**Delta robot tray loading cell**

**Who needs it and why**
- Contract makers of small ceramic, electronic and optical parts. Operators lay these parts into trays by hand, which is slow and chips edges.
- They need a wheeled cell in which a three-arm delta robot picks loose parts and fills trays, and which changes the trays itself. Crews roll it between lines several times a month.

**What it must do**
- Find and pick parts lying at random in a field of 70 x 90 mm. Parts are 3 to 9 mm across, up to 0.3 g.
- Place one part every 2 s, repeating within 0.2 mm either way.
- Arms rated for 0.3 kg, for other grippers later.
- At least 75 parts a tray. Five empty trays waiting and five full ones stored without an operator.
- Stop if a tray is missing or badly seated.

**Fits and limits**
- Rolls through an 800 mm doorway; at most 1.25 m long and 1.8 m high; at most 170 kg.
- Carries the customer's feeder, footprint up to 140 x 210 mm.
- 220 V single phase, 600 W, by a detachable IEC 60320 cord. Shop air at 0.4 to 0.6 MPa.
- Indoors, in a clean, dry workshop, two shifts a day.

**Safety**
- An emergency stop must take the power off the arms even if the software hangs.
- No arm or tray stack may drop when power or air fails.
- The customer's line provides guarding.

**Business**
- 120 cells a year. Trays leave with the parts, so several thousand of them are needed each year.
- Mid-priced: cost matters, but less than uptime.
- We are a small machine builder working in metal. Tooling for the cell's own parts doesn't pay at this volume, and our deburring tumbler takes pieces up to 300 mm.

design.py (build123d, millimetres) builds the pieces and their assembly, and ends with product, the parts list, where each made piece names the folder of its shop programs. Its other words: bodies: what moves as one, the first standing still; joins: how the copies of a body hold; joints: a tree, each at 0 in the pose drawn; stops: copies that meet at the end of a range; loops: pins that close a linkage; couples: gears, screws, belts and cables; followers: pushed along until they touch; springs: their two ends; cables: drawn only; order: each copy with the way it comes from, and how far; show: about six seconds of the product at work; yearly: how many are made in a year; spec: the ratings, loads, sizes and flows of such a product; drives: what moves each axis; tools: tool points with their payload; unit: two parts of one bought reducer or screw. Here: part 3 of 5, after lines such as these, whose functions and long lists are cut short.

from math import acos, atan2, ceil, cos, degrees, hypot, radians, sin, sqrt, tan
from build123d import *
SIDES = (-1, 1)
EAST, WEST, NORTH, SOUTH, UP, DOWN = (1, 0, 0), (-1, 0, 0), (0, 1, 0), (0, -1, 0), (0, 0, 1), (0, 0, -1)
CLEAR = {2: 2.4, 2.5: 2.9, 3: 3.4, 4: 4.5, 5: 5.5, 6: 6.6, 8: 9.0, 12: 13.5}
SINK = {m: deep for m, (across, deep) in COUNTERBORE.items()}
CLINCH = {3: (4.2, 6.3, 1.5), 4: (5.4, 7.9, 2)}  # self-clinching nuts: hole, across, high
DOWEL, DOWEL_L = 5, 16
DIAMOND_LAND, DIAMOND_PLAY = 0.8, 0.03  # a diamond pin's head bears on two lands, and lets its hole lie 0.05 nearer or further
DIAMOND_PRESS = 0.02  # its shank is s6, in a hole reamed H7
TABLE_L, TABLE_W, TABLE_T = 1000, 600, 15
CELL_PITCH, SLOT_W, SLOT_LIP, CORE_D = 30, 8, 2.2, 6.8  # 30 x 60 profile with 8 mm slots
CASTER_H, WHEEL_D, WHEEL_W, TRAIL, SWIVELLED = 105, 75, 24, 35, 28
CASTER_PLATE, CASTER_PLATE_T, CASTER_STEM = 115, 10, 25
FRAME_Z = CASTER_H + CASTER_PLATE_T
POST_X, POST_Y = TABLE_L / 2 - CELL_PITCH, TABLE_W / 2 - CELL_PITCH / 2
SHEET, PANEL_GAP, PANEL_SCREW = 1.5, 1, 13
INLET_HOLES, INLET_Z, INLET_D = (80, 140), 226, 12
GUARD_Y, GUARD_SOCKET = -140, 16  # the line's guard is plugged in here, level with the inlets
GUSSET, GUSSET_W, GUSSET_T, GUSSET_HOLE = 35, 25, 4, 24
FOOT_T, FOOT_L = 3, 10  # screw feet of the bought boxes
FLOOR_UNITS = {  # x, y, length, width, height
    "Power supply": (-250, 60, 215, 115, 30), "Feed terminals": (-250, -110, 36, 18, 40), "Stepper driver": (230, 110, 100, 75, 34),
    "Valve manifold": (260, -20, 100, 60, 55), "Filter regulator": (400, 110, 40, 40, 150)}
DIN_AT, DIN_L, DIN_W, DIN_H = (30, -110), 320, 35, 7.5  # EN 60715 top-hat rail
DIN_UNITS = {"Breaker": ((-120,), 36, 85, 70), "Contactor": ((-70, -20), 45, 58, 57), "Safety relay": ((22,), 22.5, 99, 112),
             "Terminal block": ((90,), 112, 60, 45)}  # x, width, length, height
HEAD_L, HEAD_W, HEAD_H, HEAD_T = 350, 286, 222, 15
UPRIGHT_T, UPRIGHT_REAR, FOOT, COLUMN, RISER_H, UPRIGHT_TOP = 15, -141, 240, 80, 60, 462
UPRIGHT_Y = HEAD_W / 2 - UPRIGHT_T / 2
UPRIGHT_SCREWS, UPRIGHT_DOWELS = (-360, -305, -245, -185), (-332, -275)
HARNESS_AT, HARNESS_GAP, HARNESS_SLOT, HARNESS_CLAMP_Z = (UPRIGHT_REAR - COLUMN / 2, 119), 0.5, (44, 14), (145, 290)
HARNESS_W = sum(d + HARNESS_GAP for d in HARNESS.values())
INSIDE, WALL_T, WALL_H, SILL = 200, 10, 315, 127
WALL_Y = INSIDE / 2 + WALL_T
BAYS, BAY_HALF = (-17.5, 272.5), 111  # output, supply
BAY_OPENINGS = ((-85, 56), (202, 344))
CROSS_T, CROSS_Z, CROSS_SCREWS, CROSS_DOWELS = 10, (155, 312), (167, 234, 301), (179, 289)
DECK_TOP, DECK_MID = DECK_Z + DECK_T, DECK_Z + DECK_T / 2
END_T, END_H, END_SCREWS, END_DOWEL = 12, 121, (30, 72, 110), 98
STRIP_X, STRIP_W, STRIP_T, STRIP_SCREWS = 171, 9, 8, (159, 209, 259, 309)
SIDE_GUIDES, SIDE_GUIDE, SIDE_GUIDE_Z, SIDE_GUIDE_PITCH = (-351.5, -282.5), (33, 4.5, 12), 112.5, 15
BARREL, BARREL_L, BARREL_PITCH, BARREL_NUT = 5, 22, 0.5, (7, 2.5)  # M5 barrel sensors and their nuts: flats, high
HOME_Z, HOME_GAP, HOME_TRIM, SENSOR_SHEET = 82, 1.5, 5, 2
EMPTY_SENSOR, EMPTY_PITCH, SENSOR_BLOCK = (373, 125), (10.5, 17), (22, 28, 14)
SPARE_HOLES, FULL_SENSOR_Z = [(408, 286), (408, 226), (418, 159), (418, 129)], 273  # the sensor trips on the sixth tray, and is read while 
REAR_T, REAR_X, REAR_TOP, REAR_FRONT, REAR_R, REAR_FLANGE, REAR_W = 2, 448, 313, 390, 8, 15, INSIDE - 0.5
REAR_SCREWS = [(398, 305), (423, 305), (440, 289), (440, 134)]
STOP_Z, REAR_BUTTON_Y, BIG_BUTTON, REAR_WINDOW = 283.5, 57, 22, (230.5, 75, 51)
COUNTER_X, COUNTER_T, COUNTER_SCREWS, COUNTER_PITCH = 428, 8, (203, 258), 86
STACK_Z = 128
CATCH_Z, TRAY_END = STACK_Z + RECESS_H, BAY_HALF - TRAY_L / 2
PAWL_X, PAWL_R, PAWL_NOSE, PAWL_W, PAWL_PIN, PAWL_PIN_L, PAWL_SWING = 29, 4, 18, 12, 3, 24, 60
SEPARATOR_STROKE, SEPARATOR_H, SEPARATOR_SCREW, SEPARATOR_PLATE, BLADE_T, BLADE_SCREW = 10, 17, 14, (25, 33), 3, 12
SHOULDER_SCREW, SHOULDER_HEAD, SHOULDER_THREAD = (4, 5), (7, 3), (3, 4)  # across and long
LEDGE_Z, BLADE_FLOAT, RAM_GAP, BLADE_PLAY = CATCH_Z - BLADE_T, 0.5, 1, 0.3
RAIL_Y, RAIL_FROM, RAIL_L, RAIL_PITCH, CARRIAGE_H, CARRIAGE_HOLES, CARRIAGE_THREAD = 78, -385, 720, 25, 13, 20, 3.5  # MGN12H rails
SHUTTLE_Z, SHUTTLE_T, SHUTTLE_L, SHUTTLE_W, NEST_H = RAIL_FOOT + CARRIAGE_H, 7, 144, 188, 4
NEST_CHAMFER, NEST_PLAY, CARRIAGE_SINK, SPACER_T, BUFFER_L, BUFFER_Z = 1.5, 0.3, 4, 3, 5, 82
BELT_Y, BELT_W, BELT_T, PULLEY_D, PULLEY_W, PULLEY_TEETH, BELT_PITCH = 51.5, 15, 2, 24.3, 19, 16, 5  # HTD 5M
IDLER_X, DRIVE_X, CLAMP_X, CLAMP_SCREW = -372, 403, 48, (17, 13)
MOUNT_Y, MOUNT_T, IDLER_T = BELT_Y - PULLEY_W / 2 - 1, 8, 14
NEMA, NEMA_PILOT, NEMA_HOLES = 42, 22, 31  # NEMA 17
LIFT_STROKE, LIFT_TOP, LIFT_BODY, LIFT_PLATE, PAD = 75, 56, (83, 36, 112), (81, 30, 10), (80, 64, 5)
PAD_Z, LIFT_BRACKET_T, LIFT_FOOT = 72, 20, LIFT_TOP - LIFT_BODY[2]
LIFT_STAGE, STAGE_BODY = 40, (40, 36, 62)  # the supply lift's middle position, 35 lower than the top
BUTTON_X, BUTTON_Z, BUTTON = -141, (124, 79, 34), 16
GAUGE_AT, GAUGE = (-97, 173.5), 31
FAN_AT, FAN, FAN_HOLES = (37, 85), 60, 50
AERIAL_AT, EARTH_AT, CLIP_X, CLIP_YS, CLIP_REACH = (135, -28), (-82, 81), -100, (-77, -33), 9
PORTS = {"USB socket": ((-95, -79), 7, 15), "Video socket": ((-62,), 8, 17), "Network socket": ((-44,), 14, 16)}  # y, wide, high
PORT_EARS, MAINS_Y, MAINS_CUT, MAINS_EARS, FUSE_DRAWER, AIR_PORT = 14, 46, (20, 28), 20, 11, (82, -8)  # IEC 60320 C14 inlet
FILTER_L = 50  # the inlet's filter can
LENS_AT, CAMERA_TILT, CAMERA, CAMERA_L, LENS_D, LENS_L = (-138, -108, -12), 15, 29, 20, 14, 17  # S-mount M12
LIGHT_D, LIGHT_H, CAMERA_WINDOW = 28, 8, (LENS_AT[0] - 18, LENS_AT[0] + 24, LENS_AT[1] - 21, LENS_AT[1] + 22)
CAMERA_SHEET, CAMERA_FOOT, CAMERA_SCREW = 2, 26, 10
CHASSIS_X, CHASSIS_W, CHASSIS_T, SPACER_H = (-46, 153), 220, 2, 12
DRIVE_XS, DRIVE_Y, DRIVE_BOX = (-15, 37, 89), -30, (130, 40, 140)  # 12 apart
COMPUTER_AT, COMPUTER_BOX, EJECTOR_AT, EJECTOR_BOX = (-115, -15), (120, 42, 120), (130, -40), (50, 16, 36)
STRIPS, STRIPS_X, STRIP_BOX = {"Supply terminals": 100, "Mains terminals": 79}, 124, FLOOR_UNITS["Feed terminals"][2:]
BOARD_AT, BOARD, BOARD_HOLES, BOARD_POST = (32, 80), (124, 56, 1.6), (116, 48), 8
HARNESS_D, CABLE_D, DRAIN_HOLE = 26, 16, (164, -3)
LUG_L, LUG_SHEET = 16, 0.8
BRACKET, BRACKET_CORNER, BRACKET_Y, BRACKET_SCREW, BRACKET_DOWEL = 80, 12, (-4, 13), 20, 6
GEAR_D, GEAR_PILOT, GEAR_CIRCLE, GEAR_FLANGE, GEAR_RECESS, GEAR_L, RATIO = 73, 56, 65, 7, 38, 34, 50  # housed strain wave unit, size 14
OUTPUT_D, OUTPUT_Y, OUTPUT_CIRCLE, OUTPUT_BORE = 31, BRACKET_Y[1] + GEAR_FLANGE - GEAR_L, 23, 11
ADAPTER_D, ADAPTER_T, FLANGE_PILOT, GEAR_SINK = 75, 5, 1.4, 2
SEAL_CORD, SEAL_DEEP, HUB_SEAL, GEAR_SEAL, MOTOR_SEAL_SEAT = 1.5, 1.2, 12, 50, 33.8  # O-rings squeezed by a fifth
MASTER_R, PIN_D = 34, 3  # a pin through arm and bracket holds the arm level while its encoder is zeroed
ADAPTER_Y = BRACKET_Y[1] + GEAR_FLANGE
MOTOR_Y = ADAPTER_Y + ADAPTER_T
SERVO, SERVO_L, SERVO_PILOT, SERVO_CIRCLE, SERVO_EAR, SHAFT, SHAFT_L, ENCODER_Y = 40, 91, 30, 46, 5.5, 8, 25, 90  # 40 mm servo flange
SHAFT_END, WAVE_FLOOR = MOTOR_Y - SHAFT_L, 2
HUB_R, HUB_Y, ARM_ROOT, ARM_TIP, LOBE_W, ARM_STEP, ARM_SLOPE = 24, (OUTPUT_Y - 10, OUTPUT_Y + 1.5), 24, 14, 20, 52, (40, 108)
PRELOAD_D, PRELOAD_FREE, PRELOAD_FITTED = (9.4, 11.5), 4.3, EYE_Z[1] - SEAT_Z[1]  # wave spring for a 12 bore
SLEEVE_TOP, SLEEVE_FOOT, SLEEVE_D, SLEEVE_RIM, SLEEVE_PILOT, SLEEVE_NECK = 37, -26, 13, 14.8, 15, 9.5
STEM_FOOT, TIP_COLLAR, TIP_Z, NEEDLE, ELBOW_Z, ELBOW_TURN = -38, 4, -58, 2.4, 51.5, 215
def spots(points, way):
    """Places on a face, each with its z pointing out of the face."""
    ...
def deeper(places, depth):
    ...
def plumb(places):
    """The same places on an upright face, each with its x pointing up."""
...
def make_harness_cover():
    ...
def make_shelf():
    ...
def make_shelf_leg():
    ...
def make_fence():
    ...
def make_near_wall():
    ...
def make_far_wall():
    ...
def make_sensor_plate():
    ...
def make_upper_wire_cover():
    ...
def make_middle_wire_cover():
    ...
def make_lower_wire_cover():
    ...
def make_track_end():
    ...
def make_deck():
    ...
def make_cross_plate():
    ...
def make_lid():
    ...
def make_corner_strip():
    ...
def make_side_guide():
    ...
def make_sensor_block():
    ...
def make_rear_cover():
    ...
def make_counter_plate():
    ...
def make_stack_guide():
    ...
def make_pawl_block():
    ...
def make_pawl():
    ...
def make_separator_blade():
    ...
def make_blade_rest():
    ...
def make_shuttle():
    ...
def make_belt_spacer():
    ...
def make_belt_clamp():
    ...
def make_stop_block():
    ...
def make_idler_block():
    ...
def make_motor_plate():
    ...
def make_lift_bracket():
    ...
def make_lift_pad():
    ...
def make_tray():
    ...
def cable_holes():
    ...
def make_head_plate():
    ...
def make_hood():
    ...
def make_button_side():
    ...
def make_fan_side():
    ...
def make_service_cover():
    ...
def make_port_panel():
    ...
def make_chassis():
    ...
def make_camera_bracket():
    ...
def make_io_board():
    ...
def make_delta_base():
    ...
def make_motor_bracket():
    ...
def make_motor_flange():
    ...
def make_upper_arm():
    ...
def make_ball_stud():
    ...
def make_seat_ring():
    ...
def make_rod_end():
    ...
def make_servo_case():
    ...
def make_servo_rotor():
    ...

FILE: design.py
def make_gear_case():
    with BuildPart() as case:
        pilot, face, nose, recess = GEAR_PILOT / 2 - 0.01, BRACKET_Y[1], OUTPUT_Y + 3.5, ADAPTER_Y - 1.5
        lip, (inner, outer), floor = OUTPUT_D / 2 + 0.05, (GEAR_SEAL / 2 - 0.1, GEAR_SEAL / 2 + 1.9), ADAPTER_Y - SEAL_DEEP
        turned([(lip, nose), (pilot, nose), (pilot, face), (GEAR_D / 2, face), (GEAR_D / 2, ADAPTER_Y), (outer, ADAPTER_Y), (outer, floor), (inner, floor), (inner, ADAPTER_Y),
                (GEAR_RECESS / 2, ADAPTER_Y), (GEAR_RECESS / 2, recess), (18.05, recess), (18.05, nose + 7), (22, nose + 7), (22, nose + 2), (lip, nose + 2)], Axis.Y)
        bore(deeper(GEAR_SPOTS, ADAPTER_T), CLEAR[4], GEAR_FLANGE)
        bore(deeper(GEAR_DOWEL, face - BRACKET_Y[0]), PIN_D, GEAR_FLANGE)
    return case.part


def make_flexspline():
    with BuildPart() as output:  # with the inner ring of the crossed roller bearing
        r, race, cup, rim = OUTPUT_D / 2 - 0.01, (OUTPUT_Y + 5.52, OUTPUT_Y + 10.48), OUTPUT_Y + 9.4, ADAPTER_Y - 3
        turned([(OUTPUT_BORE / 2, OUTPUT_Y), (r, OUTPUT_Y), (r, race[0]), (21.98, race[0]), (21.98, race[1]), (17.99, race[1]), (17.99, rim), (17.05, rim), (17.05, cup),
                (OUTPUT_BORE / 2, cup)], Axis.Y)
        bore(deeper(HUB_SPOTS, OUTPUT_Y - HUB_Y[0]), 4, 8)
    return output.part


def make_wave_generator():
    with BuildPart() as wave:  # a screw draws its floor onto the shaft's end, which sets its depth in the flexspline
        hole, front, rim = SHAFT / 2 + 0.01, SHAFT_END - WAVE_FLOOR, ADAPTER_Y - 3
        turned([(CLEAR[3] / 2, front), (8, front), (8, rim - 7), (17, rim - 7), (17, rim), (8, rim), (8, rim + 1), (hole, rim + 1), (hole, SHAFT_END), (CLEAR[3] / 2, SHAFT_END)], Axis.Y)
        bore(deeper(WAVE_SCREW, -0.5), 3, 5)
    return wave.part


def make_preload_spring():
    with BuildPart() as spring:
        Cylinder(PRELOAD_D[1] / 2, PRELOAD_FITTED, align=STANDING)
        Cylinder(PRELOAD_D[0] / 2, PRELOAD_FITTED, align=STANDING, mode=Mode.SUBTRACT)
    return spring.part


def make_o_ring(inside, cord):
    with BuildPart() as ring:
        Torus((inside + cord) / 2, cord / 2)
    return ring.part


def make_stepper_case():
    with BuildPart() as motor:
        half = NEMA / 2
        prism_z(rounded(-half, half, -half, half, 5), -MOUNT_T - 75, -MOUNT_T)
        boss([Pos(0, 0, -MOUNT_T)], NEMA_PILOT, 2)
        bore(deeper(NEMA_SPOTS, MOUNT_T), 3, 5)
        turned([(0, 0), (2.52, 0), (2.52, -15.98), (10.02, -15.98), (10.02, -50.02), (0, -50.02)], mode=Mode.SUBTRACT)
    return motor.part


def make_stepper_rotor():
    with BuildPart() as rotor:
        turned([(0, 16), (2.5, 16), (2.5, -16), (10, -16), (10, -50), (0, -50)])
        block(-3, -2, -3, 3, 1, 16, Mode.SUBTRACT)
    return rotor.part


def pulley(hole):
    r, rim = PULLEY_D / 2, PULLEY_D / 2 + 1.85
    turned([(hole / 2, 1), (rim, 1), (rim, 2.5), (r, 2.5), (r, PULLEY_W - 0.5), (rim, PULLEY_W - 0.5), (rim, PULLEY_W + 1), (hole / 2, PULLEY_W + 1)])


def make_drive_pulley():
    with BuildPart() as wheel:
        pulley(5.02)
        bore(spots([(-PULLEY_D / 2, 0, 10)], WEST), 3, PULLEY_D / 2)
    return wheel.part


def make_idler_wheel():
    with BuildPart() as wheel:
        pulley(8.1)
        bore([Pos(0, 0, 17.02)], 14.04, 13.04)
    return wheel.part


def make_idler_sleeve():
    with BuildPart() as sleeve:
        turned([(2.55, 0), (4, 0), (4, 4), (7, 4), (7, 17), (4, 17), (4, PULLEY_W + 2), (2.55, PULLEY_W + 2)])
    return sleeve.part


def make_belt():
    with BuildPart() as belt:
        run = [((IDLER_X, DECK_MID), (DRIVE_X, DECK_MID))]
        extrude(slots(Plane.XZ.offset(-BELT_Y), run, PULLEY_D + 2 * BELT_T), amount=BELT_W / 2, both=True)
        extrude(slots(Plane.XZ.offset(-BELT_Y), run, PULLEY_D), amount=BELT_W / 2, both=True, mode=Mode.SUBTRACT)
    return belt.part


def rail_section(play):
    half = [(6, 0), (6, 4), (5, 4.5), (5, 6), (6, 6.5), (6, 8)]
    return [(side * (y + play), z + play * (z == 8)) for side in SIDES for y, z in half[::side]]


def make_guide_rail():
    with BuildPart() as rail:
        prism_x(rail_section(0), 0, RAIL_L)
        counterbored(RAIL_SPOTS, 3, 8, sink=4.5)
    return rail.part


def make_carriage():
    with BuildPart() as carriage:
        block(-22.5, 22.5, -13.5, 13.5, 3, CARRIAGE_H)
        prism_x(rail_section(0.02), -23, 23, Mode.SUBTRACT)
        bore(deeper(CARRIAGE_SPOTS, SHUTTLE_T), 3, CARRIAGE_THREAD)
    return carriage.part


def make_lift_body(staged=False):
    with BuildPart() as body:
        length, width, height = LIFT_BODY
        prism_z(rounded(-length / 2, length / 2, -width / 2, width / 2, 2), LIFT_TOP - height, LIFT_TOP)
        if staged:  # a second, shorter cylinder behind the first stops its piston part of the way down
            prism_z(rounded(-STAGE_BODY[0] / 2, STAGE_BODY[0] / 2, -STAGE_BODY[1] / 2, STAGE_BODY[1] / 2, 2), LIFT_FOOT - STAGE_BODY[2], LIFT_FOOT)
        turned([(0, LIFT_TOP), (5.02, LIFT_TOP), (5.02, LIFT_STROKE - 30), (10.02, LIFT_STROKE - 30), (10.02, -40), (0, -40)], mode=Mode.SUBTRACT)
        bore(spots([(side * 27, 0, LIFT_TOP) for side in SIDES], UP), 12.04, height)
        bore(deeper(LIFT_SIDE_SPOTS, LIFT_BRACKET_T), 5, 12)
    return body.part


def make_lift_ram():
    with BuildPart() as ram:
        length, width, height = LIFT_PLATE
        prism_z(rounded(-length / 2, length / 2, -width / 2, width / 2, 4), PAD_Z - height, PAD_Z)
        turned([(0, PAD_Z - 1), (5, PAD_Z - 1), (5, -30), (10, -30), (10, -40), (0, -40)])
        boss(spots([(side * 27, 0, PAD_Z - 1) for side in SIDES], DOWN), 12, 124)
        bore(deeper(PAD_SPOTS, PAD[2]), 4, 9)
    return ram.part


def separator_rods(front, back, play, mode):
    middle = CROSS_Z[0] - SEPARATOR_H / 2
    for d, x0, x1 in ((5, -14, front), (9, back, -14)):
        with Locations(*spots([(x0, side * 6, middle) for side in SIDES], EAST)):
            Cylinder(d / 2 + play, x1 - x0, align=STANDING, mode=mode)


def make_separator_body():
    with BuildPart() as body:
        block(-32, SEPARATOR_PLATE[0] - SEPARATOR_STROKE - 1, -21, 21, CROSS_Z[0] - SEPARATOR_H, CROSS_Z[0])
        separator_rods(SEPARATOR_PLATE[0], -18 - SEPARATOR_STROKE, 0.02, Mode.SUBTRACT)
        bore(SEPARATOR_SPOTS, CLEAR[4], SEPARATOR_H)
    return body.part


def make_separator_ram():
    with BuildPart() as ram:
        block(*SEPARATOR_PLATE, -20, 20, CATCH_Z + RAM_GAP, CROSS_Z[0] - 2)
        separator_rods(SEPARATOR_PLATE[0], -18, 0, Mode.ADD)
        bore(RAM_SPOTS, 3, 8)
    return ram.part


def make_shoulder_screw():
    with BuildPart() as screw:  # its shoulder seats on z = 0
        (d, length), (head, high), (m, thread) = SHOULDER_SCREW, SHOULDER_HEAD, SHOULDER_THREAD
        turned([(0, -thread), (m / 2, -thread), (m / 2, 0), (d / 2, 0), (d / 2, length), (head / 2, length), (head / 2, length + high, 0.4), (0, length + high)])
        hexagon(2, length + 1, length + high, Mode.SUBTRACT)
    return screw.part


def make_buffer():
    with BuildPart() as buffer:
        turned([(0, BUFFER_L), (5, BUFFER_L, 1), (5, 0), (2, 0), (2, -8), (0, -8)])
    return buffer.part


# ---------------------------------------------------------------- bought: cabinet

def make_caster_stem():
    with BuildPart() as stem:
        turned([(0, CASTER_H + CASTER_STEM), (6, CASTER_H + CASTER_STEM), (6, 98), (22, 98, 3), (25, 91), (6, 91), (6, 86), (11, 86), (11, 83), (0, 83)])
        hexagon(24, 98, CASTER_H)
    return stem.part


def make_caster_fork():
    with BuildPart() as fork:
        axle, cheek = WHEEL_D / 2, WHEEL_W / 2 + 1
        turned([(6.05, 90.95), (26, 90.95, 2), (26, 82, 2), (11.05, 82), (11.05, 86.05), (6.05, 86.05)])
        prism_y([(14, 84), (TRAIL + 2, 82), (TRAIL + 9, 77), (14, 77)], -cheek - 2.5, cheek + 2.5)
        for side in SIDES:
            leg = [(-19, 83), (TRAIL - 12, 83), (TRAIL + 9, 77), (TRAIL + 11, axle - 11, 10), (TRAIL - 7, axle - 11, 8), (-19, 79)]
            prism_y(leg, *sorted((side * cheek, side * (cheek + 2.5))))
            boss(spots([(TRAIL, side * (cheek + 2.5), axle)], (0, side, 0)), 13, 3)
        boss(spots([(TRAIL, -cheek, axle)], NORTH), 8, 2 * cheek)
        pedal = [(-42, 0), (-34, -10), (0, -9), (28, 8), (24, 14), (0, 9), (-34, 6)]
        prism_y([(TRAIL + x, axle + z) for x, z in pedal], cheek + 2.5, cheek + 5)
    return fork.part


def make_caster_wheel():
    with BuildPart() as wheel:
        half = WHEEL_W / 2
        turned([(4.05, -half - 0.9), (9, -half - 0.9), (9, -half), (WHEEL_D / 2, -half, 5), (WHEEL_D / 2, half, 5), (9, half), (9, half + 0.9), (4.05, half + 0.9)], Axis.Y)
    return wheel.part


def make_gusset():
    with BuildPart() as gusset:
        half = GUSSET_W / 2
        prism_z([(0, 0), (GUSSET, 0), (GUSSET, GUSSET_T), (GUSSET_T, GUSSET), (0, GUSSET)], -half, half)
        block(GUSSET_T, GUSSET, GUSSET_T, GUSSET, GUSSET_T - half, half - GUSSET_T, Mode.SUBTRACT)
        bore(GUSSET_SPOTS, CLEAR[6], GUSSET_T)
        bore([Pos(PANEL_SCREW, PANEL_SCREW, half)], 5, GUSSET_T)
    return gusset.part


def make_slot_nut():
    with BuildPart() as nut:  # dropped into the slot and given a quarter turn
        turned([(3, -0.5), (3.8, -0.5), (3.8, -SLOT_LIP), (7.5, -SLOT_LIP), (7.5, -5.4), (3, -5.4)])
        block(-3.85, 3.85, -8, 8, -6, 0, Mode.INTERSECT)
    return nut.part


def make_boxed_unit(length, width, height, fins=0):
    """An electric or air unit in its case, with a screw foot at each end."""
    with BuildPart() as unit:
        prism_z(rounded(-length / 2, length / 2, -width / 2, width / 2, 2), 0, height)
        block(-length / 2 - FOOT_L, length / 2 + FOOT_L, -6, 6, 0, FOOT_T)
        for k in range(fins):
            x = (k + 1) * length / (fins + 1) - length / 2
            block(x - 2, x + 2, width / 2 - 8, width / 2, 0, height, Mode.SUBTRACT)
        bore(foot_spots(length), CLEAR[4], FOOT_T)
    return unit.part


def make_din_rail():
    with BuildPart() as rail:
        half = [(13.5, 0), (13.5, DIN_H - 1), (DIN_W / 2, DIN_H - 1), (DIN_W / 2, DIN_H), (12.5, DIN_H), (12.5, 1)]
        prism_x(half + [(-y, z) for y, z in half[::-1]], -DIN_L / 2, DIN_L / 2)
        bore(DIN_SPOTS, CLEAR[4], 1)
    return rail.part


def make_din_unit(width, length, height):
    with BuildPart() as unit:
        half = [(DIN_W / 2 - 0.6, DIN_H - 1), (DIN_W / 2 + 0.3, 3), (length / 2, 3), (length / 2, height * 0.7), (22, height * 0.7), (22, height), (0, height), (0, DIN_H), (DIN_W / 2, DIN_H), (DIN_W / 2, DIN_H - 1)]
        for side in SIDES:
            prism_x([(side * y, z) for y, z in half], -width / 2, width / 2)
    return unit.part


# ---------------------------------------------------------------- bought: controls, sensors and fittings

def make_button(d):
    with BuildPart() as button:
        turned([(0, 2), (d * 0.32, 2), (d * 0.32, 1.5), (d * 0.38, 1.5), (d * 0.38, 2), (d / 2 + 0.5, 2), (d / 2 + 1.2, 0), (d / 2, 0), (d / 2, -14), (d / 2 - 2, -14), (d / 2 - 2, -26), (0, -26)])
    return button.part


def make_button_nut(d):
    with BuildPart() as nut:
        hexagon(d + 3, -4, 0)
        bore(ORIGIN, d, 4)
    return nut.part


def make_stop_button():
    with BuildPart() as button:
        r = BIG_BUTTON / 2
        turned([(0, 23), (12.5, 23, 2), (12.5, 13), (16.5, 7), (16.5, 0), (r, 0), (r, -14), (r - 1, -14), (r - 1, -40), (0, -40)])
        with Locations((0, 0, 3)), PolarLocations(18.5, 8):  # finger scallops
            Cylinder(4.5, 12, align=STANDING, mode=Mode.SUBTRACT)
    return button.part


def make_guard_socket():
    with BuildPart() as socket:
        r = GUARD_SOCKET / 2
        turned([(0, -4), (5, -4), (5, 9), (r + 2, 9, 0.5), (r + 2, 0), (r, 0), (r, -14), (0, -14)])
    return socket.part


def make_gauge_frame():
    with BuildPart() as frame:
        half = GAUGE / 2
        prism_z(rounded(-18, 18, -17, 17, 3), 0, 8)
        prism_z(rounded(-half, half, -half, half, 1), -8, 0)
        for side in SIDES:
            prism_y([(side * (half - 0.5), -SHEET), (side * (half + 0.4), -SHEET), (side * (half - 0.5), -8)], -4, 4)
        block(-14, 14, -14, 14, -8, 8, Mode.SUBTRACT)
    return frame.part


def make_gauge():
    with BuildPart() as gauge:
        block(-14, 14, -14, 14, -24, 7)
        block(-11, 11, -4, 11, 6.5, 7, Mode.SUBTRACT)
        boss(spots([(0, -9, 7)], UP), 7, 1)
    return gauge.part


def make_socket(wide, high):
    with BuildPart() as socket:
        block(-wide / 2 - 2, wide / 2 + 2, -PORT_EARS - 4, PORT_EARS + 4, -20, 0)
        prism_z(rounded(0.2 - wide / 2, wide / 2 - 0.2, 0.2 - high / 2, high / 2 - 0.2, 1), 0, SHEET)
        block(1 - wide / 2, wide / 2 - 1, 1.2 - high / 2, high / 2 - 1.2, -9, SHEET, Mode.SUBTRACT)
        bore(spots([(0, side * PORT_EARS, 0) for side in SIDES], UP), 2.5, 6)
    return socket.part


def make_mains_inlet():
    with BuildPart() as inlet:
        x, y = MAINS_CUT[0] / 2, MAINS_CUT[1] / 2
        prism_z([(x + 2, -y), (x + 2, y), (0, MAINS_EARS + 8, 5), (-x - 2, y), (-x - 2, -y), (0, -MAINS_EARS - 8, 5)], 0, 3)
        prism_z(rounded(0.2 - x, x + FUSE_DRAWER - 0.2, 0.2 - y, y - 0.2, 1), -FILTER_L, 0)
        prism_z(rounded(x, x + FUSE_DRAWER + 2, -y, y, 2), 0, 3)  # the fuse's drawer, behind the plug
        prism_z(rounded(-8, 8, -12, 12, 2), -14, 3, Mode.SUBTRACT)
        bore(MAINS_SPOTS, CLEAR[3], 3)
    return inlet.part


def make_mains_plug():
    with BuildPart() as plug:
        prism_z(rounded(-8.02, 8.02, -12.02, 12.02, 2), -14, 3)
        prism_z(rounded(-10, 10, -12.5, 12.5, 3), 3, 32)
        turned([(0, 32), (8, 32), (7, 58), (4.5, 62), (3.8, 62), (3.8, 97, 1), (0, 97)])
    return plug.part


def make_bulkhead(thread, d, height):
    with BuildPart() as fitting:
        turned([(thread / 5, height), (d / 2, height, 0.5), (d / 2, 0), (thread / 2, 0), (thread / 2, -10), (thread / 5, -10)])
    return fitting.part


def make_elbow_fitting():
    with BuildPart() as elbow:
        turned([(0, ELBOW_Z + 4.5), (4, ELBOW_Z + 4.5, 2), (4, SLEEVE_TOP), (2.5, SLEEVE_TOP), (2.5, SLEEVE_TOP - 4), (0, SLEEVE_TOP - 4)])
        hexagon(8.5, SLEEVE_TOP, SLEEVE_TOP + 5)
        boss(spots([(0, 0, ELBOW_Z)], EAST), 6, 6)
        boss(spots([(6, 0, ELBOW_Z)], EAST), 10, 13)
        bore(spots([(19, 0, ELBOW_Z)], EAST), 4, 12)
        bore(spots([(19, 0, ELBOW_Z)], EAST), 2.2, 19)
        bore(spots([(0, 0, SLEEVE_TOP - 4)], DOWN), 2.6, ELBOW_Z - SLEEVE_TOP + 6)
    return elbow.part


def make_grommet(hole, wall):
    with BuildPart() as grommet:  # its barb springs out behind the wall
        r = hole / 2
        turned([(r - 1.5, 1), (r + 1.5, 1, 0.5), (r + 1.5, 0), (r, 0), (r, -wall), (r + 0.5, -wall), (r - 0.5, -wall - 2), (r - 1.5, -wall - 2)])
    return grommet.part


def make_slot_grommet():
    with BuildPart() as grommet:
        length, width = HARNESS_SLOT
        for more, top, high, taper, mode in ((3, 1, 1, 0, Mode.ADD), (0, 0, TABLE_T, 0, Mode.ADD), (1, -TABLE_T, 2, 25, Mode.ADD), (-3, 1, TABLE_T + 3, 0, Mode.SUBTRACT)):
            with BuildSketch(Plane.XY.offset(top)):
                SlotCenterToCenter(length, width + more)
            extrude(amount=-high, taper=taper, mode=mode)
    return grommet.part


def make_harness_clamp():
    with BuildPart() as clamp:
        middle, half = UPRIGHT_Y - UPRIGHT_T / 2 - HARNESS_AT[1], HARNESS_W / 2
        prism_y(rounded(-half - 1, half + 1, 0, middle + 5, 1), -7, 7)
        block(-half, half, -7, 7, middle - 3.3, middle + 3.3, Mode.SUBTRACT)
    return clamp.part


def make_loom_clip():
    with BuildPart() as clip:
        block(-5, CLIP_REACH, -5, 5, 0, 2)
        ring = spots([(CLIP_REACH, 5, 5.2)], NORTH)
        boss(deeper(ring, 10), 10, 10)
        bore(ring, 8, 10)
        bore([Pos(0, 0, 2)], CLEAR[3], 2)
    return clip.part


def make_earth_lug(m=4):
    with BuildPart() as lug:
        boss(ORIGIN, 2 * m, LUG_SHEET)
        block(0, LUG_L, -2, 2, 0, LUG_SHEET)
        boss(spots([(8, 0, 2)], EAST), 3.6, LUG_L - 8)
        bore([Pos(0, 0, LUG_SHEET)], m + 0.3, LUG_SHEET)
    return lug.part


def make_lock_washer(inside=4.3, outside=8):
    with BuildPart() as washer:
        turned([(inside / 2, 0), (outside / 2, 0), (outside / 2, LUG_SHEET), (inside / 2, LUG_SHEET)])
    return washer.part


def make_fan():
    with BuildPart() as fan:
        prism_z(rounded(-FAN / 2, FAN / 2, -FAN / 2, FAN / 2, 4), -SHEET - 15, -SHEET)
        bore([Pos(0, 0, -SHEET)], FAN - 3, 15)
        boss([Pos(0, 0, -SHEET - 15)], 26, 13)
        with Locations((0, 0, -SHEET - 13)), PolarLocations(0, 3):
            Box(FAN - 1, 3, 4)
        bore(deeper(FAN_SPOTS, SHEET), CLEAR[4], 15)
    return fan.part


def make_camera():
    with BuildPart() as camera:
        half, r = CAMERA / 2, LENS_D / 2
        block(-half, half, -half, half, LENS_L, LENS_L + CAMERA_L)
        turned([(0, LENS_L), (r - 1, LENS_L), (r - 1, LIGHT_H + 2), (r, LIGHT_H + 2), (r, 0), (r - 2, 0), (r - 2, 1), (0, 1)])
        bore(deeper(CAMERA_SPOTS, CAMERA_SHEET), 3, 5)
    return camera.part


def make_ring_light():
    with BuildPart() as light:  # a set screw holds it on the lens
        r, hole = LIGHT_D / 2, LENS_D / 2 + 0.05
        turned([(hole, LIGHT_H), (r, LIGHT_H), (r, 0), (r - 2, 0), (hole, 2)])
        bore(deeper(LIGHT_SCREW, LENS_D / 2 + 4 - r), 3, r - hole + 1)
    return light.part


def make_counter():
    with BuildPart() as counter:
        face, z = COUNTER_X + COUNTER_T / 2, REAR_WINDOW[0]
        block(face, face + 3, -48, 48, z - 30, z + 30)
        block(face + 3, REAR_X - REAR_T - 3, -39, 39, z - 28, z + 28)
        block(REAR_X - REAR_T - 4, REAR_X, -27, 27, z - 18, z + 14, Mode.SUBTRACT)
        bore(COUNTER_SPOTS, CLEAR[3], 3)
    return counter.part


def make_sensor(length, height, thick, holes, m=None):
    with BuildPart() as sensor:
        prism_z(rounded(-length / 2, length / 2, -height / 2, height / 2, 1), 0, thick)
        if holes:
            bore(spots([(x, y, thick) for x, y in holes], UP), CLEAR[m], thick)
    return sensor.part


def make_barrel_sensor():
    with BuildPart() as sensor:  # its face is at z = 0
        Cylinder(BARREL / 2, BARREL_L, align=HANGING)
    return sensor.part


def make_sensor_nut():
    with BuildPart() as nut:
        hexagon(BARREL_NUT[0], 0, BARREL_NUT[1])
        bore([Pos(0, 0, BARREL_NUT[1])], BARREL, BARREL_NUT[1])
    return nut.part


# ---------------------------------------------------------------- bought: standard parts

CAP_HEADS = {2: (3.8, 1.5), 3: (5.5, 2.5), 4: (7, 3), 5: (8.5, 4), 6: (10, 5), 8: (13, 6)}  # across, key
BUTTON_HEADS = {2.5: (4.7, 1.4, 1.5), 3: (5.7, 1.65, 2), 4: (7.6, 2.2, 2.5), 5: (9.5, 2.75, 3), 6: (10.5, 3.3, 4), 8: (14, 4.4, 5)}  # across, high, key
NUTS = {"ISO4032 M3": (3, 5.5, 2.4), "ISO4032 M4": (4, 7, 3.2), "ISO4035 M6": (6, 10, 3.2), "ISO4035 M10x1": (10, 16, 5), "ISO4035 M12": (12, 18, 6)}  # thread, flats, high


def make_standard(name):
    norm, size = name.split()
    if norm == "ORING":
        return make_o_ring(*(float(number) for number in size.split("x")))
    with BuildPart() as part:
        if name in NUTS:
            m, across, high = NUTS[name]
            hexagon(across, 0, high)
            bore([Pos(0, 0, high)], m, high)
        elif norm == "CLINCH":
            m = int(size[1:])
            shank, across, high = CLINCH[m]
            turned([(m / 2, high), (across / 2, high), (across / 2, 0), (shank / 2, 0), (shank / 2, -0.9), (m / 2, -0.9)])
        else:
            m, length = (float(number) for number in size.lstrip("M").split("x"))
            shank = [(m / 2, 0.12 * m - length), (0.38 * m, -length), (0, -length)]
            if norm == "ISO4762":
                across, key = CAP_HEADS[m]
                turned([(0, m), (0.45 * across, m), (across / 2, 0.9 * m), (across / 2, 0), (m / 2, 0), *shank])
                hexagon(key, 0.45 * m, m, Mode.SUBTRACT)
            elif norm == "ISO7380":
                across, high, key = BUTTON_HEADS[m]
                turned([(0, high), (0.65 * key, high), (0.45 * across, 0.4 * high), (across / 2, 0.15 * high), (across / 2, 0), (m / 2, 0), *shank])
                hexagon(key, 0.3 * high, high, Mode.SUBTRACT)
            elif norm == "ISO10642":
                turned([(0, 0), (1.12 * m, 0), (m / 2, -0.62 * m), *shank])
                hexagon(BUTTON_HEADS[m][2], -0.44 * m, 0, Mode.SUBTRACT)
            elif norm == "ISO4026":
                turned([(0, 0), (m / 2, 0), *shank])
                hexagon(m / 2, -1.5, 0, Mode.SUBTRACT)
            elif norm == "ISO2338":
                turned([(0, 0), (0.4 * m, 0), (m / 2, 0.1 * m), (m / 2, length - 0.1 * m), (0.4 * m, length), (0, length)])
            elif norm == "DIAMOND-PIN":  # its head is relieved along x, toward the round dowel of the pair
                head, seat, half = (m - DIAMOND_PLAY) / 2, (m + DIAMOND_PRESS) / 2, length / 2
                turned([(0, 0), (0.4 * m, 0), (head, 0.1 * m), (head, half), (seat, half), (seat, length - 0.1 * m), (0.4 * m, length), (0, length)])
                for side in SIDES:
                    prism_z([(side * x, y) for x, y in ((DIAMOND_LAND / 2, -head), (m, -head), (m, head), (DIAMOND_LAND / 2, head), (0.4 * m, 0))], 0, half, Mode.SUBTRACT)
            elif norm == "STUD":
                turned([(0, 0), (m / 2, 0), (m / 2, length - 0.12 * m), (0.38 * m, length), (0, length)])
            else:
                turned([(m / 2, 0), (2.1, 0), (2.1, length), (m / 2, length)])
    return part.part


def make_spacer():
    with BuildPart() as spacer:
        turned([(2.15, 0), (4, 0), (4, -SPACER_H), (2.15, -SPACER_H)])
    return spacer.part

STANDARD = {
    "Cap screw M2x6": "ISO4762 M2x6", "Cap screw M4x12": "ISO4762 M4x12", "Cap screw M4x35": "ISO4762 M4x35", "Button screw M3x8": "ISO7380 M3x8",
    "Button screw M6x8": "ISO7380 M6x8", "Nut M3": "ISO4032 M3", "Hub seal": "ORING 12x1.5", "Motor seal": "ORING 30x1.5", "Reducer seal": "ORING 50x1.5",
    "Cap screw M2x10": "ISO4762 M2x10", "Cap screw M2x16": "ISO4762 M2x16", "Cap screw M3x6": "ISO4762 M3x6", "Cap screw M3x8": "ISO4762 M3x8",
    "Cap screw M3x12": "ISO4762 M3x12", "Cap screw M3x16": "ISO4762 M3x16", "Clinch nut M3": "CLINCH M3", "Clinch nut M4": "CLINCH M4",
    "Cap screw M4x10": "ISO4762 M4x10", "Cap screw M4x16": "ISO4762 M4x16", "Cap screw M4x20": "ISO4762 M4x20", "Cap screw M4x25": "ISO4762 M4x25",
    "Cap screw M4x30": "ISO4762 M4x30", "Cap screw M5x20": "ISO4762 M5x20", "Cap screw M5x25": "ISO4762 M5x25", "Cap screw M5x30": "ISO4762 M5x30",
    "Cap screw M6x12": "ISO4762 M6x12", "Cap screw M6x16": "ISO4762 M6x16", "Cap screw M6x20": "ISO4762 M6x20", "Cap screw M6x50": "ISO4762 M6x50",
    "Cap screw M6x90": "ISO4762 M6x90", "Cap screw M8x25": "ISO4762 M8x25", "Button screw M4x6": "ISO7380 M4x6", "Button screw M4x20": "ISO7380 M4x20",
    "Button screw M2.5x6": "ISO7380 M2.5x6", "Button screw M3x6": "ISO7380 M3x6", "Button screw M4x8": "ISO7380 M4x8", "Button screw M5x8": "ISO7380 M5x8",
    "Button screw M8x25": "ISO7380 M8x25", "Flat screw M3x8": "ISO10642 M3x8", "Flat screw M4x12": "ISO10642 M4x12", "Flat screw M4x16": "ISO10642 M4x16",
    "Set screw M3x4": "ISO4026 M3x4", "Nut M4": "ISO4032 M4", "Thin nut M6": "ISO4035 M6", "Thin nut M10": "ISO4035 M10x1", "Thin nut M12": "ISO4035 M12",
    "Dowel 3x24": "ISO2338 3x24", "Dowel 3x10": "ISO2338 3x10", "Dowel 5x16": "ISO2338 5x16", "Standoff": "STANDOFF M3x8", "Clinch stud": "STUD M4x8",
    "Diamond pin 3x10": "DIAMOND-PIN 3x10", "Diamond pin 5x16": "DIAMOND-PIN 5x16"}


def in_cell(places, sink=0):
    return on([CELL], deeper(places, sink))


def in_head(places, sink=0):
    return on([HEAD], deeper(places, sink))


def behind(places, depth):
    """The same holes, seen from the back of the wall."""
    return [place * Rot(180, 0, 0) for place in deeper(places, depth)]


SENSOR_GRIPS = ((0, SENSOR_SHEET), (0, WALL_T), (SINK[BARREL], END_T))  # how deep under each seat its two nuts bear
BARRELS = [CELL * seat * Pos(0, 0, out) for seat, out in zip(SENSOR_SEATS, (WALL_Y - SHUTTLE_W / 2 - HOME_GAP, BARREL_NUT[1] + 0.5, -1))]  # home, and the two for the tray
SENSOR_NUTS = [nut for seat, (front, back) in zip(SENSOR_SEATS, SENSOR_GRIPS) for nut in in_cell([seat], front) + in_cell(behind([seat], back))]
SHOULDER_SCREWS = on(BAY_ENDS[2:], RAM_SPOTS + KEEPER_SPOTS)
EARTH, AERIAL = (spots([(*point, HEAD_H)], UP) for point in (EARTH_AT, AERIAL_AT))
EARTHS = [FLOOR * FLOOR_EARTH, CELL * TABLE_EARTH, HEAD * PLATE_EARTH, HEAD * CHASSIS_EARTH, HEAD * Pos(*EARTH_AT, HEAD_H - SHEET) * Rot(180, 0, 0),
          HEAD * PANEL * PANEL_EARTH, HEAD * HATCH_PLACE * HATCH_EARTH, *on(LONG_PANELS + END_PANELS, [PANEL_STUD])]  # spots left bare of their coat
EARTH_LUGS, FRAME_LUG = deeper(EARTHS, -LUG_SHEET), FRAME_EARTH * Pos(0, 0, LUG_SHEET)
HARNESS_CLAMPS = [Location(Plane((HARNESS_AT[0], UPRIGHT_T / 2 - UPRIGHT_Y, z), x_dir=EAST, z_dir=NORTH)) for z in HARNESS_CLAMP_Z]
HEAD_FAN = HEAD * HATCH_PLACE * FAN_PLACE
LOOM_CLIPS = in_head(behind(CLIP_SPOTS, SHEET))
AIR = on([PANEL], spots([(*AIR_PORT, SHEET)], UP))

# Each job: the standard part that does it, and where its copies stand.
# The ball studs, the set screws and the screws of the delta and the shuttle are set with threadlocker, which no join names
FASTENERS = {
    "post feet": ("Button screw M8x25", spots([(x, y, CASTER_H) for x, y in POST_CORES], DOWN)),
    "gussets": ("Cap screw M6x12", on(GUSSETS + BEARER_GUSSETS, GUSSET_SPOTS)),
    "floor": ("Cap screw M6x12", on([FLOOR], FLOOR_SPOTS)),
    "caster nuts": ("Thin nut M12", on([FLOOR], CASTER_SPOTS)),
    **{f"earth {k}": (f"Button screw M4x{length}", deeper([lug], -LUG_SHEET)) for k, (lug, length) in enumerate(zip(EARTH_LUGS, (6, 8, 8, 6)), 1)},
    "frame earth": ("Button screw M6x8", deeper([FRAME_LUG], -LUG_SHEET)),
    "floor units": ("Button screw M4x8", on([FLOOR], FLOOR_UNIT_SPOTS)),
    "top-hat rail": ("Button screw M4x6", on([FLOOR * Pos(*DIN_AT, 0)], DIN_SPOTS)),
    "table posts": ("Cap screw M8x25", in_cell(TABLE_POST_SPOTS, SINK[8])),
    "table rails": ("Cap screw M6x16", in_cell(TABLE_RAIL_SPOTS, SINK[6])),
    "panels": ("Button screw M5x8", on(GUSSETS, [Pos(PANEL_SCREW, PANEL_SCREW, GUSSET_W / 2 + SHEET)])),
    **{f"lift {k} body": ("Cap screw M5x25", in_cell(on([lift], LIFT_SIDE_SPOTS), SINK[5])) for k, lift in enumerate(LIFTS, 1)},
    "lift feet": ("Cap screw M6x50", in_cell(on(LIFTS, LIFT_FOOT_SPOTS))),
    **{f"lift {k} pad": ("Flat screw M4x12", in_cell(on([lift], PAD_SPOTS))) for k, lift in enumerate(LIFTS, 1)},
    "rails": ("Cap screw M3x12", in_cell(on(RAILS, RAIL_SCREWS), 4.5)),
    "carriages": ("Cap screw M3x6", on([SHUTTLE], deeper(on(CARRIAGES, CARRIAGE_SPOTS), CARRIAGE_SINK))),
    "belt clamp": ("Cap screw M3x12", on([SHUTTLE], deeper(CLAMP_SPOTS, SINK[3]))),
    "stop block": ("Cap screw M4x30", in_cell(STOP_SPOTS)),
    "idler": ("Cap screw M5x30", in_cell([IDLER], -PULLEY_W - 2)),
    "idler block": ("Cap screw M4x16", in_cell(IDLER_SPOTS)),
    "stepper": ("Cap screw M3x8", in_cell(on([DRIVE], NEMA_SPOTS), SINK[3])),
    "drive pulley": ("Set screw M3x4", in_cell(on([DRIVE], spots([(-6, 0, 10)], WEST)))),
    "motor plate": ("Cap screw M4x16", in_cell(MOUNT_SPOTS)),
    **{f"guide {job} {k}": (kind, on([end], deeper(on(GUIDES, plumb([place])), CROSS_T + 5))) for k, end in enumerate(BAY_ENDS, 1)
       for job, kind, place in zip(("dowels", "diamonds"), ("Dowel 3x10", "Diamond pin 3x10"), GUIDE_DOWEL_SPOTS)},
    **{f"guides {k}": ("Cap screw M4x20", on([end], on(GUIDES, GUIDE_SPOTS))) for k, end in enumerate(BAY_ENDS, 1)},
    **{f"pawl pins {k}": ("Dowel 3x24", on([end], deeper(PAWL_PIN_SPOTS, PAWL_PIN_L + 0.5))) for k, end in enumerate(BAY_ENDS[:2], 1)},
    **{f"pawl block {k}": ("Cap screw M4x20", on([end], PAWL_BLOCK_SPOTS)) for k, end in enumerate(BAY_ENDS[:2], 1)},
    **{f"separator {k}": ("Cap screw M4x35", on([end], REST_SPOTS)) for k, end in enumerate(BAY_ENDS[2:], 1)},
    **{f"{wall} {job}": entry for side, wall in zip(SIDES, ("near", "far")) for job, entry in {
        "dowels": ("Dowel 5x16", in_cell(wall_spots(FRAME_DOWELS, side), WALL_T + DOWEL_L / 2)),
        "diamonds": ("Diamond pin 5x16", in_cell(plumb(wall_spots(FRAME_DIAMONDS, side)), WALL_T + DOWEL_L / 2)),
        "wall": ("Cap screw M4x16", in_cell(wall_spots(FRAME_SCREWS, side), SINK[4])),
        "strip": ("Cap screw M3x12", in_cell(wall_spots(STRIP_POINTS, side), SINK[3])),
        "side guides": ("Cap screw M3x12", in_cell(wall_spots(SIDE_GUIDE_POINTS, side), SHEET)),
        "wire covers": ("Button screw M2.5x6", in_cell(wall_spots(COVER_POINTS, side)))}.items()},
    "sensor block": ("Cap screw M2x16", in_cell(on([EMPTY_BLOCK], BLOCK_SPOTS), SINK[2])),
    "empty sensor": ("Cap screw M2x10", in_cell(on([EMPTY_BLOCK], EMPTY_SPOTS), -6)),
    "sensor plate": ("Cap screw M3x8", in_cell(SENSOR_PLATE_SPOTS)),
    "wall feet": ("Cap screw M4x25", in_cell(WALL_FOOT_SPOTS[-1] + WALL_FOOT_SPOTS[1])),
    "counter": ("Cap screw M3x8", in_cell(COUNTER_SPOTS)),
    "rear nuts": ("Clinch nut M4", in_cell(behind(REAR_SPOTS, REAR_T))),
    "rear cover": ("Cap screw M4x10", in_cell(both_walls(REAR_SCREWS), SINK[4])),
    "lid": ("Flat screw M3x8", in_cell(LID_SPOTS)),
    "leg feet": ("Cap screw M4x25", in_cell(on(LEGS, LEG_FOOT_SPOTS))),
    "shelf": ("Flat screw M4x16", in_cell(on(LEGS, LEG_TOP_SPOTS))),
    "fence": ("Cap screw M3x12", in_cell(FENCE_SPOTS, SINK[3])),
    **{f"{joint} {job}": (kind, in_cell(on(UPRIGHTS, [Pos(x, 0, z) * turn]), DOWEL_L / 2)) for joint, z in (("riser", 0), ("upright", RISER_H), ("head", UPRIGHT_TOP))
       for job, kind, x, turn in zip(("dowels", "diamonds"), ("Dowel 5x16", "Diamond pin 5x16"), UPRIGHT_DOWELS, (Rot(), Rot(180, 0, 0)))},  # these diamond pins stand head up
    "uprights": ("Cap screw M6x90", in_cell(on(UPRIGHTS, RISER_SPOTS))),
    "head plate": ("Cap screw M6x20", in_cell(on(UPRIGHTS, CROWN_SPOTS), SINK[6])),
    "harness cover": ("Button screw M3x6", in_cell(on(UPRIGHTS[:1], DUCT_SPOTS))),
    **{f"{job} {k}": entry for k, (shoulder, arm) in enumerate(zip(SHOULDERS, ARMS), 1) for job, entry in {
        "servo": ("Cap screw M4x10", on([shoulder], SERVO_SPOTS)),
        "motor seal": ("Motor seal", on([shoulder], spots([(0, MOTOR_Y - SEAL_DEEP / 2, 0)], SOUTH))),
        "shaft end": ("Cap screw M3x8", on([shoulder], WAVE_END)),
        "wave generator": ("Set screw M3x4", on([shoulder], WAVE_SCREW)),
        "reducer seal": ("Reducer seal", on([shoulder], spots([(0, ADAPTER_Y - SEAL_DEEP / 2, 0)], NORTH))),
        "gear dowel": ("Dowel 3x24", on([shoulder], deeper(GEAR_DOWEL, 23.5))),
        "gear": ("Cap screw M4x20", on([shoulder], deeper(GEAR_SPOTS, GEAR_SINK))),
        "hub seal": ("Hub seal", on([arm], spots([(0, OUTPUT_Y - SEAL_DEEP / 2, 0)], NORTH))),
        "hub": ("Cap screw M4x12", on([arm], deeper(HUB_SPOTS, SINK[4]))),
        "bracket dowels": ("Dowel 3x10", on([shoulder], deeper(BRACKET_DOWELS[:1], 5))),
        "bracket diamonds": ("Diamond pin 3x10", on([shoulder], behind(BRACKET_DOWELS[1:], -5))),
        "bracket": ("Cap screw M5x20", on([shoulder], BRACKET_SPOTS))}.items()},
    "base diamond": ("Diamond pin 5x16", on([DELTA], behind(BASE_DOWEL, -DOWEL_L / 2))),  # the spigot centres the base, and this pin only clocks it
    "delta base": ("Cap screw M6x20", on([DELTA], deeper(BASE_SPOTS, SINK[6]))),
    **{f"cap {k}": ("Cap screw M2x6", on([eye], CAP_SPOTS)) for k, eye in enumerate(EYES, 1)},
    "nozzle": ("Cap screw M3x8", on([PLATFORM], SLEEVE_SPOTS)),
    "ring light": ("Set screw M3x4", in_head(on([CAMERA_PLACE], LIGHT_SCREW))),
    "camera": ("Button screw M3x6", in_head(on([CAMERA_PLACE], CAMERA_SPOTS))),
    "camera bracket": ("Button screw M3x8", in_head(CAMERA_FOOT_SPOTS)),
    "computer": ("Button screw M4x8", in_head(COMPUTER_SPOTS)),
    "standoffs": ("Standoff", in_head(on([BOARD_PLACE], BOARD_SPOTS), BOARD[2] + BOARD_POST)),
    "chassis": ("Cap screw M4x25", in_head(CHASSIS_SPOTS)),
    "chassis nuts": ("Clinch nut M4", in_head(behind(CHASSIS_NUT_SPOTS, CHASSIS_T))),
    "chassis units": ("Button screw M4x8", in_head(CHASSIS_UNIT_SPOTS)),
    "board": ("Button screw M3x6", in_head(on([BOARD_PLACE], BOARD_SPOTS))),
    "fan": ("Button screw M4x20", on([HEAD_FAN], FAN_SPOTS)),
    "fan nuts": ("Nut M4", behind(on([HEAD_FAN], FAN_SPOTS), SHEET + 15)),
    "service cover": ("Button screw M3x6", in_head(on([HATCH_PLACE], HATCH_SPOTS))),
    "window nuts": ("Clinch nut M3", in_head(behind(on([HATCH_PLACE], HATCH_SPOTS), 2 * SHEET))),
    "clips": ("Button screw M3x8", in_head(CLIP_SPOTS)),
    "clip nuts": ("Nut M3", deeper(LOOM_CLIPS, -2)),
    "earth stud": ("Button screw M4x8", in_head(EARTH)),
    **{f"stud {k}": ("Clinch stud", deeper([place], SHEET)) for k, place in enumerate(EARTHS[5:], 6)},
    **{f"earth {k}": ("Nut M4", deeper([lug], -LUG_SHEET)) for k, lug in enumerate(EARTH_LUGS[4:], 5)},
    "aerial nut": ("Thin nut M6", in_head(behind(AERIAL, SHEET))),
    "air nut": ("Thin nut M10", in_head(behind(AIR, SHEET))),
    "sockets": ("Button screw M2.5x6", in_head(on([PANEL], PORT_SPOTS))),
    "mains inlet": ("Button screw M3x6", in_head(on([PANEL * MAINS], MAINS_SPOTS))),
    "port panel": ("Button screw M3x6", in_head(on([PANEL], PANEL_SPOTS))),
    "head cover": ("Cap screw M3x16", in_head(COVER_SPOTS, SINK[3])),
    "inlet nuts": ("Clinch nut M3", in_head(behind(on([PANEL * MAINS], MAINS_SPOTS), 3 + SHEET))),
    "panel nuts": ("Clinch nut M3", in_head(behind(on([PANEL], PANEL_SPOTS), 2 * SHEET))),
    "cover nuts": ("Clinch nut M3", in_head(behind(COVER_SPOTS, HEAD_T + SHEET))),
}
SLOT_NUTS = deeper(FASTENERS["gussets"][1], GUSSET_T) + in_cell(TABLE_RAIL_SPOTS, TABLE_T) + [FRAME_EARTH]


def fitted(piece):
    """Every copy of one standard part."""
    return copies(make_standard(STANDARD[piece]), [place for kind, places in FASTENERS.values() if kind == piece for place in places])


def copies(part, places):
    return [place * part for place in places]


WHEELS = on(CASTERS, [Pos(TRAIL, 0, WHEEL_D / 2)])
COVER_PLACES = [CELL * Location(Plane((0, side * (WALL_Y - SHEET / 2), 0), x_dir=EAST, z_dir=SOUTH)) for side in SIDES]
TRAYS = [CELL * Pos(bay, 0, STACK_Z) for bay in BAYS]
WORK_TRAY = SHUTTLE * Pos(0, 0, SHUTTLE_Z + SHUTTLE_T)
FULL_SENSOR = CELL * Location(Plane((BAY_OPENINGS[0][0], WALL_T / 2 - WALL_Y, FULL_SENSOR_Z), x_dir=NORTH, z_dir=EAST))
ELBOW_FITTING = PLATFORM * Rot(0, 0, ELBOW_TURN)


def floor_unit(name):
    x, y, *size = FLOOR_UNITS[name]
    return FLOOR * Pos(x, y, 0) * make_boxed_unit(*size)


def din_units(name):
    xs, *size = DIN_UNITS[name]
    return copies(make_din_unit(*size), [FLOOR * Pos(DIN_AT[0] + x, DIN_AT[1], 0) for x in xs])


def sockets(name):
    ys, *size = PORTS[name]
    return copies(make_socket(*size), [HEAD * PANEL * Pos(y, 0, 0) for y in ys])


if __name__ == "__main__":
    assembly = Compound(children=[
        *copies(make_caster_plate(), CASTER_PLATES),  # Caster plate
        *copies(make_caster_stem(), CASTERS),  # Caster stem
        *copies(make_caster_fork(), CASTERS),  # Caster fork
        *copies(make_caster_wheel(), WHEELS),  # Caster wheel
        *copies(make_post(), [Pos(sx * POST_X, sy * POST_Y, FRAME_Z) for sx, sy in CORNERS]),  # Post
        *copies(make_long_rail(), LONG_RAILS),  # Long rail
        *copies(make_short_rail(), SHORT_RAILS),  # Short rail
        *copies(make_gusset(), GUSSETS + BEARER_GUSSETS),  # Gusset
        *copies(make_slot_nut(), SLOT_NUTS),  # Slot nut
        FLOOR * make_floor(),  # Floor-1
        floor_unit("Power supply"),  # Power supply-1
        floor_unit("Feed terminals"),  # Feed terminals-1
        floor_unit("Stepper driver"),  # Stepper driver-1
        floor_unit("Valve manifold"),  # Valve manifold-1
        floor_unit("Filter regulator"),  # Filter regulator-1
        FLOOR * Pos(*DIN_AT, 0) * make_din_rail(),  # Top hat rail-1
        *din_units("Breaker"),  # Breaker
        *din_units("Contactor"),  # Contactor
        *din_units("Safety relay"),  # Safety relay
        *din_units("Terminal block"),  # Terminal block
        CELL * make_table(),  # Table-1
        *copies(make_slot_grommet(), in_cell(HARNESS_SLOTS) + in_head([HEAD_SLOT])),  # Slot grommet
        *copies(make_long_panel(), LONG_PANELS),  # Long panel
        END_PANELS[0] * make_front_panel(),  # Front panel-1
        END_PANELS[1] * make_rear_panel(),  # Rear panel-1
        *copies(make_grommet(INLET_D, SHEET), on(END_PANELS[1:], INLET_SPOTS)),  # Inlet grommet
        GUARD * make_guard_socket(),  # Guard socket-1

        CELL * make_near_wall(),  # Near wall-1
        CELL * make_far_wall(),  # Far wall-1
        *copies(make_upper_wire_cover(), COVER_PLACES),  # Upper wire cover
        *copies(make_middle_wire_cover(), COVER_PLACES),  # Middle wire cover
        *copies(make_lower_wire_cover(), COVER_PLACES),  # Lower wire cover
        CELL * make_track_end(),  # Track end-1
        CELL * make_deck(),  # Deck-1
        *copies(make_cross_plate(), BAY_ENDS),  # Cross plate
        CELL * make_lid(),  # Lid-1
        *copies(make_corner_strip(), [CELL * Pos(STRIP_X, side * (INSIDE - STRIP_T) / 2, 0) for side in SIDES]),  # Corner strip
        *copies(make_side_guide(), [CELL * Pos(x, side * INSIDE / 2, SIDE_GUIDE_Z) * Rot(0, 0, 90 + side * 90) for side in SIDES for x in SIDE_GUIDES]),  # Side guide
        CELL * make_rear_cover(),  # Rear cover-1
        CELL * make_counter_plate(),  # Counter plate-1
        CELL * make_counter(),  # Tray counter-1
        CELL * REAR_BUTTONS[0] * make_button(BIG_BUTTON),  # Load button-1
        CELL * REAR_BUTTONS[1] * make_stop_button(),  # Stop button-1
        CELL * REAR_BUTTONS[2] * make_button(BIG_BUTTON),  # Reset button-1
        *copies(make_button_nut(BIG_BUTTON), in_cell(REAR_BUTTONS, REAR_T)),  # Large button nut
        FULL_SENSOR * make_sensor(WALL_T, 20, 3, []),  # Full sensor-1
        CELL * EMPTY_BLOCK * make_sensor_block(),  # Sensor block-1
        CELL * EMPTY_BLOCK * Pos(0, 0, SENSOR_BLOCK[2]) * make_sensor(18, 24, 6, EMPTY_HOLES, 2),  # Empty sensor-1
        CELL * make_sensor_plate(),  # Sensor plate-1
        BARRELS[0] * make_barrel_sensor(),  # Home sensor-1
        *copies(make_barrel_sensor(), BARRELS[1:]),  # Tray sensor
        *copies(make_sensor_nut(), SENSOR_NUTS),  # Sensor nut
        *copies(make_stack_guide(), on(BAY_ENDS, GUIDES)),  # Stack guide
        *copies(make_pawl_block(), BAY_ENDS[:2]),  # Pawl block
        *copies(make_pawl(), PAWLS),  # Pawl
        *copies(make_separator_body(), BAY_ENDS[2:]),  # Separator cylinder
        *copies(make_separator_ram(), BAY_ENDS[2:]),  # Separator ram
        *copies(make_separator_blade(), BAY_ENDS[2:]),  # Separator blade

        *copies(make_blade_rest(), BAY_ENDS[2:]),  # Blade rest
        *copies(make_shoulder_screw(), SHOULDER_SCREWS),  # Shoulder screw
        *copies(make_guide_rail(), in_cell(RAILS)),  # Guide rail
        *copies(make_carriage(), on([SHUTTLE], CARRIAGES)),  # Carriage
        SHUTTLE * make_shuttle(),  # Shuttle-1
        SHUTTLE * make_belt_spacer(),  # Belt spacer-1
        SHUTTLE * make_belt_clamp(),  # Belt clamp-1
        CELL * make_belt(),  # Belt-1
        CELL * make_stop_block(),  # Stop block-1
        *copies(make_buffer(), in_cell(BUFFERS)),  # Buffer
        CELL * make_idler_block(),  # Idler block-1
        CELL * IDLER * make_idler_sleeve(),  # Idler sleeve-1
        CELL * IDLER * make_idler_wheel(),  # Idler pulley-1
        CELL * make_motor_plate(),  # Motor plate-1
        CELL * DRIVE * make_stepper_case(),  # Stepper-1
        CELL * DRIVE * make_stepper_rotor(),  # Stepper rotor-1
        CELL * DRIVE * make_drive_pulley(),  # Drive pulley-1
        *copies(make_lift_bracket(), in_cell(LIFTS)),  # Lift bracket
        CELL * LIFTS[0] * make_lift_body(),  # Lift cylinder-1
        CELL * LIFTS[0] * make_lift_ram(),  # Lift ram-1
        CELL * LIFTS[1] * make_lift_body(staged=True),  # Supply cylinder-1
        CELL * LIFTS[1] * make_lift_ram(),  # Supply ram-1
        *copies(make_lift_pad(), in_cell(LIFTS)),  # Lift pad
        *copies(make_tray(), TRAYS),  # Tray
        WORK_TRAY * make_tray(),  # Black tray-1

        *copies(make_shelf_leg(), in_cell(LEGS)),  # Shelf leg
        CELL * make_shelf(),  # Shelf-1
        CELL * make_fence(),  # Fence-1
        *copies(make_riser(), in_cell(UPRIGHTS)),  # Riser
        *copies(make_upright(), in_cell(UPRIGHTS)),  # Upright
        HEAD * make_head_plate(),  # Head plate-1
        *copies(make_grommet(CABLE_D, HEAD_T), in_head(cable_holes())),  # Cable grommet
        *copies(make_grommet(HARNESS_D, HEAD_T), in_cell(TABLE_HOLES)),  # Harness grommet
        *copies(make_harness_clamp(), in_cell(HARNESS_CLAMPS)),  # Harness clamp
        CELL * UPRIGHTS[0] * make_harness_cover(),  # Harness cover-1
        HEAD * make_hood(),  # Hood-1
        *copies(make_lock_washer(), EARTHS),  # Lock washer
        *copies(make_earth_lug(), EARTH_LUGS),  # Earth lug
        FRAME_EARTH * make_lock_washer(6.4, 11),  # Frame washer-1
        FRAME_LUG * make_earth_lug(6),  # Frame lug-1
        *copies(make_loom_clip(), LOOM_CLIPS),  # Loom clip
        HEAD * make_button_side(),  # Button side-1
        HEAD * make_fan_side(),  # Fan side-1
        HEAD * HATCH_PLACE * make_service_cover(),  # Service cover-1
        HEAD * PANEL * make_port_panel(),  # Port panel-1
        *sockets("USB socket"),  # USB socket
        *sockets("Video socket"),  # Video socket
        *sockets("Network socket"),  # Network socket
        HEAD * PANEL * MAINS * make_mains_inlet(),  # Mains inlet-1
        HEAD * PANEL * MAINS * make_mains_plug(),  # Mains plug-1
        HEAD * AIR[0] * make_bulkhead(10, 12, 14),  # Air fitting-1
        HEAD * AERIAL[0] * make_bulkhead(6, 8.5, 12),  # Aerial socket-1
        HEAD * BUTTONS[0] * make_button(BUTTON),  # Yellow button-1
        HEAD * BUTTONS[1] * make_button(BUTTON),  # Green button-1
        HEAD * BUTTONS[2] * make_button(BUTTON),  # Red button-1
        *copies(make_button_nut(BUTTON), in_head(BUTTONS, SHEET) + deeper([GUARD], SHEET)),  # Button nut
        HEAD * GAUGE_PLACE * make_gauge_frame(),  # Vacuum switch frame-1
        HEAD * GAUGE_PLACE * make_gauge(),  # Vacuum switch-1
        HEAD_FAN * make_fan(),  # Fan-1
        *copies(make_spacer(), in_head(CHASSIS_SPOTS, CHASSIS_T)),  # Spacer
        HEAD * make_chassis(),  # Chassis-1
        *copies(make_boxed_unit(*DRIVE_BOX, fins=10), in_head(SERVO_DRIVES)),  # Servo drive
        HEAD * COMPUTER * make_boxed_unit(*COMPUTER_BOX, fins=10),  # Computer-1
        HEAD * EJECTOR * make_boxed_unit(*EJECTOR_BOX),  # Ejector-1
        HEAD * STRIP_PLACES[0] * make_boxed_unit(*STRIP_BOX),  # Supply terminals-1
        HEAD * STRIP_PLACES[1] * make_boxed_unit(*STRIP_BOX),  # Mains terminals-1
        HEAD * BOARD_PLACE * make_io_board(),  # IO board-1
        HEAD * make_camera_bracket(),  # Camera bracket-1
        HEAD * CAMERA_PLACE * make_camera(),  # Camera-1
        HEAD * CAMERA_PLACE * make_ring_light(),  # Ring light-1

        DELTA * make_delta_base(),  # Delta base-1
        *copies(make_motor_bracket(), SHOULDERS),  # Motor bracket
        *copies(make_motor_flange(), SHOULDERS),  # Motor flange
        *copies(make_servo_case(), SHOULDERS),  # Servo
        *copies(make_servo_rotor(), SHOULDERS),  # Servo rotor
        *copies(make_gear_case(), SHOULDERS),  # Reducer case
        *copies(make_wave_generator(), SHOULDERS),  # Wave generator
        *copies(make_flexspline(), ARMS),  # Flexspline
        *copies(make_upper_arm(), ARMS),  # Upper arm
        *copies(make_ball_stud(), [ball for pair in zip(ELBOWS, WRISTS) for ball in pair]),  # Ball stud
        *copies(make_seat_ring(), on(EYES, [Pos(), Rot(180, 0, 0)])),  # Seat ring
        *copies(make_rod_end(), EYES),  # Rod end
